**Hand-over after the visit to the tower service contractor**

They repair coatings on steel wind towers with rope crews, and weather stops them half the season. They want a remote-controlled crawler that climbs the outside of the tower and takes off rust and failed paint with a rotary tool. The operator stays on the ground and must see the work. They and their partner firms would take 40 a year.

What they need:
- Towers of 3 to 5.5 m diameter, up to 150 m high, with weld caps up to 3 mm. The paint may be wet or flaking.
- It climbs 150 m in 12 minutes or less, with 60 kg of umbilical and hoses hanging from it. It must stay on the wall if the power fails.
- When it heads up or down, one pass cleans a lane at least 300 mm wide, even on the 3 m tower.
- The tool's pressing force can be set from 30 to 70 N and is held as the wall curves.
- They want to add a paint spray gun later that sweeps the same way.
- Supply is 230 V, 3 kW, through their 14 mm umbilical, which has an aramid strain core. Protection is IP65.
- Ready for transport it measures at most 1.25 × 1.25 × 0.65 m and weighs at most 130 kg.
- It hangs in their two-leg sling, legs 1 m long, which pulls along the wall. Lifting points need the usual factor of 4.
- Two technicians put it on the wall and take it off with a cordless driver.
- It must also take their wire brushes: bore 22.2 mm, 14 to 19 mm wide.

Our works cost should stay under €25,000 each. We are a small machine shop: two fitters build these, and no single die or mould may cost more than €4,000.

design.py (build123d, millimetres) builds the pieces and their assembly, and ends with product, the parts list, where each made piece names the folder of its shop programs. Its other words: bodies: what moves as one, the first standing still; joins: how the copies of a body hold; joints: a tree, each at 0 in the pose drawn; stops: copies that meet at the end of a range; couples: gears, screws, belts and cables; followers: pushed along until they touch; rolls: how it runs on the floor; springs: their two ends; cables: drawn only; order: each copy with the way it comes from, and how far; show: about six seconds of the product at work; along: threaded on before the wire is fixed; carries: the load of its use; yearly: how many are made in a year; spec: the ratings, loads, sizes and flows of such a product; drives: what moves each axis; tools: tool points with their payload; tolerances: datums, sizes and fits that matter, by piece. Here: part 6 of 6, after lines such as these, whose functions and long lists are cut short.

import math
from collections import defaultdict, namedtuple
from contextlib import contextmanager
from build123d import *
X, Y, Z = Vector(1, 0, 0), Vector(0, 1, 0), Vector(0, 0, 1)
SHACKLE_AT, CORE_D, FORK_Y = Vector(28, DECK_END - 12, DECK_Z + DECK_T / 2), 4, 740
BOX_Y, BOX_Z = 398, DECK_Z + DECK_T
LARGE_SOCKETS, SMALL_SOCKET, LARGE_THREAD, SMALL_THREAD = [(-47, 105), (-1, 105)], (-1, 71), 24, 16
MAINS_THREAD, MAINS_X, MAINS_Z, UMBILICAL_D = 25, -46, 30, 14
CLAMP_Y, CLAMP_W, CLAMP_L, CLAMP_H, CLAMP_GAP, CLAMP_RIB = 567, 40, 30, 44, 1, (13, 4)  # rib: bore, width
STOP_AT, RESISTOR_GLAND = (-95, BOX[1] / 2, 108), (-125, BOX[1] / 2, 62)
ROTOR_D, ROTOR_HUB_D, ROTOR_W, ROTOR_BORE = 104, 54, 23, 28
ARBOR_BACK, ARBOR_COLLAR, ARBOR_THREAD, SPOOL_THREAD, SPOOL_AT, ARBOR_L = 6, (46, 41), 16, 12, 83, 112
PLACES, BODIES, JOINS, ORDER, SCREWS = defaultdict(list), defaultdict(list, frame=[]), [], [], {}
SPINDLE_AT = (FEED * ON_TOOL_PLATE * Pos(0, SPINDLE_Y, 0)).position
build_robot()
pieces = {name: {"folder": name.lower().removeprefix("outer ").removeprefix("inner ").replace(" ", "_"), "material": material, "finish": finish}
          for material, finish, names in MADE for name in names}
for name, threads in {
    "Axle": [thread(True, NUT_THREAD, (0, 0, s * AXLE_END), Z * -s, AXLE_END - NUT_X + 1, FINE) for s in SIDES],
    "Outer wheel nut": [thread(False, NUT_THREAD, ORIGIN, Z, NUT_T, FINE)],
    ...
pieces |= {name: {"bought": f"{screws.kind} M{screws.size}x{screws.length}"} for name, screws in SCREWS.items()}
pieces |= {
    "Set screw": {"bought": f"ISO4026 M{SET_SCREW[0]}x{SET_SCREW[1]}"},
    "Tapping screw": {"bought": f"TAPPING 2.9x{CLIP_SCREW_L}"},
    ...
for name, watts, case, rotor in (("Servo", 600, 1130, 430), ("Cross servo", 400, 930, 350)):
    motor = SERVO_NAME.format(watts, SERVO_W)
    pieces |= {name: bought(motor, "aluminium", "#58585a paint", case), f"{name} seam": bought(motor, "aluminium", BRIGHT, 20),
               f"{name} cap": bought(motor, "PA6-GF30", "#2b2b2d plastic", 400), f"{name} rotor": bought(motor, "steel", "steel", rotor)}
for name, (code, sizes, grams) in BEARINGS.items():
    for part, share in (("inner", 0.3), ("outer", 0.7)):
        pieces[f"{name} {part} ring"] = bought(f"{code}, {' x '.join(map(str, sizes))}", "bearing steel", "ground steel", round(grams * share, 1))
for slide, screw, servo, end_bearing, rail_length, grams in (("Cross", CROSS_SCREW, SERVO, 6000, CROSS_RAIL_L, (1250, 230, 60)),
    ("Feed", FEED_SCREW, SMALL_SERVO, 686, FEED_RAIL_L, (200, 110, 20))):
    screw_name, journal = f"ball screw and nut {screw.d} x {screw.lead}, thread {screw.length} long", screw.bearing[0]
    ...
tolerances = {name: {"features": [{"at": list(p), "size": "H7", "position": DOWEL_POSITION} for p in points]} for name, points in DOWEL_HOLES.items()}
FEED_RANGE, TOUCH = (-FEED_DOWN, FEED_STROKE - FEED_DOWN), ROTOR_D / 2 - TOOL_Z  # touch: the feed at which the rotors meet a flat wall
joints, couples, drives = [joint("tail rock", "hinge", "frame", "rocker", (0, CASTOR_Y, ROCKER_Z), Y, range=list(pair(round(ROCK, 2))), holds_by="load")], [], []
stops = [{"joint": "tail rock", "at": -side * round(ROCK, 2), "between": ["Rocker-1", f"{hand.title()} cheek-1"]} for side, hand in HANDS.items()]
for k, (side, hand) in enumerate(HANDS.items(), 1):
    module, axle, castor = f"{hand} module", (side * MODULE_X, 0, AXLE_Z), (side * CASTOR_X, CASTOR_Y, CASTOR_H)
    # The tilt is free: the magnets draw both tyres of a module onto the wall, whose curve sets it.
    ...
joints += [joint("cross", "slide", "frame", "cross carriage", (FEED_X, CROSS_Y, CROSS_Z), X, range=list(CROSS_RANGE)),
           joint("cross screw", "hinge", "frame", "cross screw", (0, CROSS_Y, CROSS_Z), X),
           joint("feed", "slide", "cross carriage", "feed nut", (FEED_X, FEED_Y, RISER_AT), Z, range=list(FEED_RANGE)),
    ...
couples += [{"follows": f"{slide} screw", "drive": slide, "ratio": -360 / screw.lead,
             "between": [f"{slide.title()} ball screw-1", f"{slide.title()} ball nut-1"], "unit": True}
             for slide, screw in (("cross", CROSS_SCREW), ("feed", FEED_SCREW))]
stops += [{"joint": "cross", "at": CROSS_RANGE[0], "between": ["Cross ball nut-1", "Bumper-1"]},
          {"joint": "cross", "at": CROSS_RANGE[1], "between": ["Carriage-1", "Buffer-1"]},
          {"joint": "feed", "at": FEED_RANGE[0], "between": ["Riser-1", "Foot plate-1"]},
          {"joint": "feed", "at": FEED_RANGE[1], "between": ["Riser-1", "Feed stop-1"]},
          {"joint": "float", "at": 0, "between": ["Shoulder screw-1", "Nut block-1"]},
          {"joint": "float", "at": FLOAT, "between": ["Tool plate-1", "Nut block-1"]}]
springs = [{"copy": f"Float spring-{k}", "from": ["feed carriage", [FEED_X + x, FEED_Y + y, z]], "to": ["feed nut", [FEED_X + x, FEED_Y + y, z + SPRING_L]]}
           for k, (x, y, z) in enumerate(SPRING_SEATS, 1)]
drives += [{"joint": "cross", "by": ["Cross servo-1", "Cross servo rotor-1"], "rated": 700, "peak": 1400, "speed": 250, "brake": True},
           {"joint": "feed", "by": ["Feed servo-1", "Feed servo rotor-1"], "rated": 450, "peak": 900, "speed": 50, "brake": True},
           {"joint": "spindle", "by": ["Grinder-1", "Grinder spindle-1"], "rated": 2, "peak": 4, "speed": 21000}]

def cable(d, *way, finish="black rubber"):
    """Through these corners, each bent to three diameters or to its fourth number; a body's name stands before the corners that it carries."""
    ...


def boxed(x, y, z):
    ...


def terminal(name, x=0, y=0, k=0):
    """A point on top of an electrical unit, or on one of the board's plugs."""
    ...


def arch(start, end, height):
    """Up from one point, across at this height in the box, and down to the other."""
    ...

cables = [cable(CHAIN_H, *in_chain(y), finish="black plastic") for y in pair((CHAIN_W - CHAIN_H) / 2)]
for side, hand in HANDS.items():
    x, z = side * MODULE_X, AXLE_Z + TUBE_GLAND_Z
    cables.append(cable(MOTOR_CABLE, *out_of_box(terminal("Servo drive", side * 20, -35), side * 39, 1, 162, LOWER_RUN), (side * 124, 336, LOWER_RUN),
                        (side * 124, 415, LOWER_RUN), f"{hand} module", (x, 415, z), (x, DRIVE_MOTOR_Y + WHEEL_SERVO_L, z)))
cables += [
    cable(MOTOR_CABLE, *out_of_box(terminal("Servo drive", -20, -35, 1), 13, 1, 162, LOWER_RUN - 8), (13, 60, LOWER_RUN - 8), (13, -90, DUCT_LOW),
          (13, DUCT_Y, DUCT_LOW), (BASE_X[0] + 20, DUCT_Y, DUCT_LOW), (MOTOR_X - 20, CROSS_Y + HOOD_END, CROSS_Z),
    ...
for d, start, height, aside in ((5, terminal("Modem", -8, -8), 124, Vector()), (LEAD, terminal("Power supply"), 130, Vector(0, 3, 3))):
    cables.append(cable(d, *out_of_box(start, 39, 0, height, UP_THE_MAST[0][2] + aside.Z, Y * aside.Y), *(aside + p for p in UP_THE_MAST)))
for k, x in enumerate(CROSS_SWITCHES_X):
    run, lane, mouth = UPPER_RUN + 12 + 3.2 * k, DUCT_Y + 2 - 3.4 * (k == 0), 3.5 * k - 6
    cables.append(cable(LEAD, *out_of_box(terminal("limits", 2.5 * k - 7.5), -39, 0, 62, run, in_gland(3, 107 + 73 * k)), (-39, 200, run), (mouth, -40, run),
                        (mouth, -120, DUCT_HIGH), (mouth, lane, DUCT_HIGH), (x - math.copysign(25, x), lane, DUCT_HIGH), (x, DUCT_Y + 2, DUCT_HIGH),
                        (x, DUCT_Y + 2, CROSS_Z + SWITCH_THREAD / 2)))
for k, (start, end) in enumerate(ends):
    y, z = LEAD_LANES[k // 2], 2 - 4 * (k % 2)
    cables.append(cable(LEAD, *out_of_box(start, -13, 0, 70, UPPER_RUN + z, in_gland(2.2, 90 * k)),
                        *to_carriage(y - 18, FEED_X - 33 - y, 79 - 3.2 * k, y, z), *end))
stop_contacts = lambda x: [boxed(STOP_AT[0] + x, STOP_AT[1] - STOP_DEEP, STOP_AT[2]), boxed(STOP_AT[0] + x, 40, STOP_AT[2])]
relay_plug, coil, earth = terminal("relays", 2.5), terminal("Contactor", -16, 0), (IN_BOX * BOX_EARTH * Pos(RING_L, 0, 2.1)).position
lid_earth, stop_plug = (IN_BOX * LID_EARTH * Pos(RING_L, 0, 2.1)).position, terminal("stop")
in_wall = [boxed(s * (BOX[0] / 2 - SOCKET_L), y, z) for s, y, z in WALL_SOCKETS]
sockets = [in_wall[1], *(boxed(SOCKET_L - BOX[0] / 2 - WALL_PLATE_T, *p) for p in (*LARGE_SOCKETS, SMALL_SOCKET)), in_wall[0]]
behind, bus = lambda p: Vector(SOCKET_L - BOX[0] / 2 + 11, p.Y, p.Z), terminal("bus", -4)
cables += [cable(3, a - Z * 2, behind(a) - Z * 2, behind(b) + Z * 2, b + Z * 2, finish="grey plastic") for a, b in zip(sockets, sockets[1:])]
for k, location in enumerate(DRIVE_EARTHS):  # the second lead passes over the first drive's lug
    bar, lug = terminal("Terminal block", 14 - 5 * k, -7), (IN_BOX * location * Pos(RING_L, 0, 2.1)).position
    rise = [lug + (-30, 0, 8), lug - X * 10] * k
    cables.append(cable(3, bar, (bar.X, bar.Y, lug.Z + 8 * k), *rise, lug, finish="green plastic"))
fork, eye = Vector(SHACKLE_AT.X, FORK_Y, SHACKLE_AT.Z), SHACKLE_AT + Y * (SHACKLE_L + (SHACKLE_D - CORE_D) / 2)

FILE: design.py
cables += [
    cable(CORE_D, fork, eye + Y * 60, *(eye + (x, y, 0) for x, y in ((-13, 18), (-13, 0), (13, 0), (13, 18), (0, 60))), finish="#c9a227 plastic"),
    cable(UMBILICAL_D, fork + Y * 40, fork - Y * 15, (MAINS_X, CLAMP_Y + 45, BOX_Z + MAINS_Z), boxed(MAINS_X, 95, MAINS_Z),
          terminal("Terminal block", 6, 10) - Z * 5),
    cable(5, *arch(terminal("Terminal block", -8), terminal("Breaker", 0, 20), 96)),
    cable(5, *arch(terminal("Breaker", 0, -20), terminal("Contactor", -6, -18), 96)),
    cable(4, *arch(terminal("Breaker", 0, -12), terminal("Power supply", 20), 148)),
    cable(4, *arch(terminal("Terminal block", -16), terminal("Modem", 8, 8), 50)),
    cable(4, *arch(terminal("Contactor", -14, 18), terminal("Tool relay", 0, 10), 86)),
    cable(3, *arch(terminal("Terminal block", 18), earth + X * 18, 44), earth, finish="green plastic"),
    cable(3, terminal("Terminal block", -12, -6), (lid_earth.X, BOX_Y + 44, BOX_Z + 110), lid_earth - Y * 30, lid_earth, finish="green plastic"),
    cable(3, stop_plug, (stop_plug.X, stop_plug.Y, BOX_Z + STOP_AT[2] + 6), *(p + Z * 6 for p in stop_contacts(0)[::-1]), finish="red plastic"),
    cable(3, *arch(terminal("Power supply", -20), terminal("supply"), 120), finish="red plastic"),
    cable(3, relay_plug, (relay_plug.X, relay_plug.Y, BOX_Z + STOP_AT[2]), *stop_contacts(-4)[::-1], finish="red plastic"),
    cable(3, *stop_contacts(4), (coil.X, coil.Y, BOX_Z + STOP_AT[2]), coil, finish="red plastic"),
    cable(3, *arch(terminal("relays", -2.5), terminal("Tool relay", 12, -10), 50), finish="red plastic"),
    cable(3, *arch(terminal("modem"), terminal("Modem", 8, -8), 58), finish="grey plastic"),
    cable(3, *arch(terminal("bus", -1), terminal("Inclinometer"), 90), finish="grey plastic"),
    cable(3, bus, (bus.X, bus.Y, sockets[0].Z + 2), behind(sockets[0]) + Z * 2, sockets[0] + Z * 2, finish="grey plastic"),
    cable(3, *arch(terminal("Servo drive", 28, -20, 1), in_wall[2] + (2.5, 0, SMALL_THREAD / 2), 143), finish="grey plastic"),
    cable(3, *arch(terminal("bus", 2.5), terminal("Servo drive", -10, 10), 146), finish="grey plastic"),
    cable(3, *arch(terminal("Servo drive", 10, 10), terminal("Servo drive", -10, 10, 1), 143), finish="grey plastic"),
    cable(3, *arch(terminal("ready"), terminal("Servo drive", -10, 0), 137), finish="red plastic"),
    cable(3, *arch(terminal("Servo drive", 10, 0), terminal("Servo drive", -10, 0, 1), 137), finish="red plastic"),
    cable(4, *arch(terminal("Servo drive", 20, 20), terminal("Servo drive", -20, 20, 1), 140)),
    *(cable(5, *arch(terminal("Contactor", 10 * k, 18), terminal("Servo drive", 0, 30 + 8 * k, k), 150 + 6 * k)) for k in range(2)),
    *(cable(3, *arch(terminal("brakes", 5 * k - 7.5), terminal("Servo drive", 8 * (k % 2) - 4, -20, k // 2), 143 + 3 * k), finish="red plastic") for k in range(4)),
]

product = {
    "name": "Wind tower surface repair crawler",
    "yearly": 40,
    "pieces": pieces,
    "tolerances": tolerances,
    "bodies": dict(BODIES),
    "joins": JOINS,
    "joints": joints,
    "stops": stops,
    "couples": couples,
    "followers": [{"joint": "plunger", "between": ["Float sensor plunger-1", "Nut block-1"], "toward": 1}],
    "springs": springs,
    "drives": drives,
    "rolls": {"along": [0, -1, 0], "wheels": [["left drive", "Tyre-1"], ["right drive", "Tyre-4"], ["left castor roll", "Castor wheel-1"],
        ["right castor roll", "Castor wheel-2"]]},
    "tools": [{"on": "Arbor-1", "at": list(SPINDLE_AT - Y * (ARBOR_BACK + ROTOR_W)), "payload_kg": 8}],  # the tool presses with up to 80 N
    # On the tower +y is down: 60 kg of umbilical and hoses hang on the shackle, and a two-legged sling hoists robot and load by both eyes.
    "carries": [{"on": ["Shackle-1"], "newtons": 600, "way": [0, 1, 0]}, {"on": ["Eye bolt-1", "Eye bolt-2"], "newtons": 1700, "way": [0, -1, 0]}],
    # Rails: 230 V, 13 A, from a ground station with earth-leakage trip and its own stop, through the umbilical and the 16 A breaker.
    # Behind the contactor it feeds the two twin drives (one for the wheels, 3.6 A and 6 A peak a motor; one for the slides) and the tool relay (5.2 A).
    # The drives share their DC link; its chopper feeds the braking resistor on the tail, whose thermal switch trips them.
    # 24 V, 3.2 A, from the power supply: camera, and behind the board's 3 A fuse the contactor's coil, four brakes (0.3 A each), inclinometer and six switches.
    # The wheel and cross servos each have one hybrid cable for power, earth, encoder and brake from their drive. The feed servo (1 A, 3 A peak) has two
    # thin ones, for the chain's sake: one for power, earth and brake, and one for its encoder. The grinder hangs on the tool relay.
    # The 24 V of brakes and tool relay runs through the stop button and then through the ready contacts of both drives, before the board switches it.
    # A drive opens its contact on any fault, without power, and after 20 ms without a word on the bus: all brakes then close, whatever the controller does.
    # Each limit and home switch, and the float sensor (5 V), has its own lead to the board's inputs. The camera's data cable goes to the modem.
    # The accessory sockets hang in a chain on the 24 V and the bus.
    # The stop button's second contact opens the contactor's coil circuit.
    # Box, lid and each drive have their own earth screw and lead from the earth bar; the motors' earth cores end on their drives' cases.
    # Bare faces and screw seats bond the heat sink and the frame to the box, and the modules and slides to their motors.
    "cables": cables,
    "order": ORDER,
    "show": [{"move": {"feed": 40}, "seconds": 0.8},
             {"move": {"roll": 250, "cross": -60}, "seconds": 1},
             {"move": {"feed": TOUCH, "spindle": 720}, "seconds": 0.9},
             {"move": {"cross": -480, "spindle": 4320}, "seconds": 1.7, "steady": True},
             {"move": {"roll": 295, "spindle": 5040}, "seconds": 0.4, "steady": True},
             {"move": {"cross": 0, "spindle": 8640}, "seconds": 2, "steady": True}],
    "spec": {"size": [1070, 1070, 530], "grams": 105000, "volts": 230, "watts": 3000, "ip": 65},  # IP65 holds for drives and box, not for the grinder
}
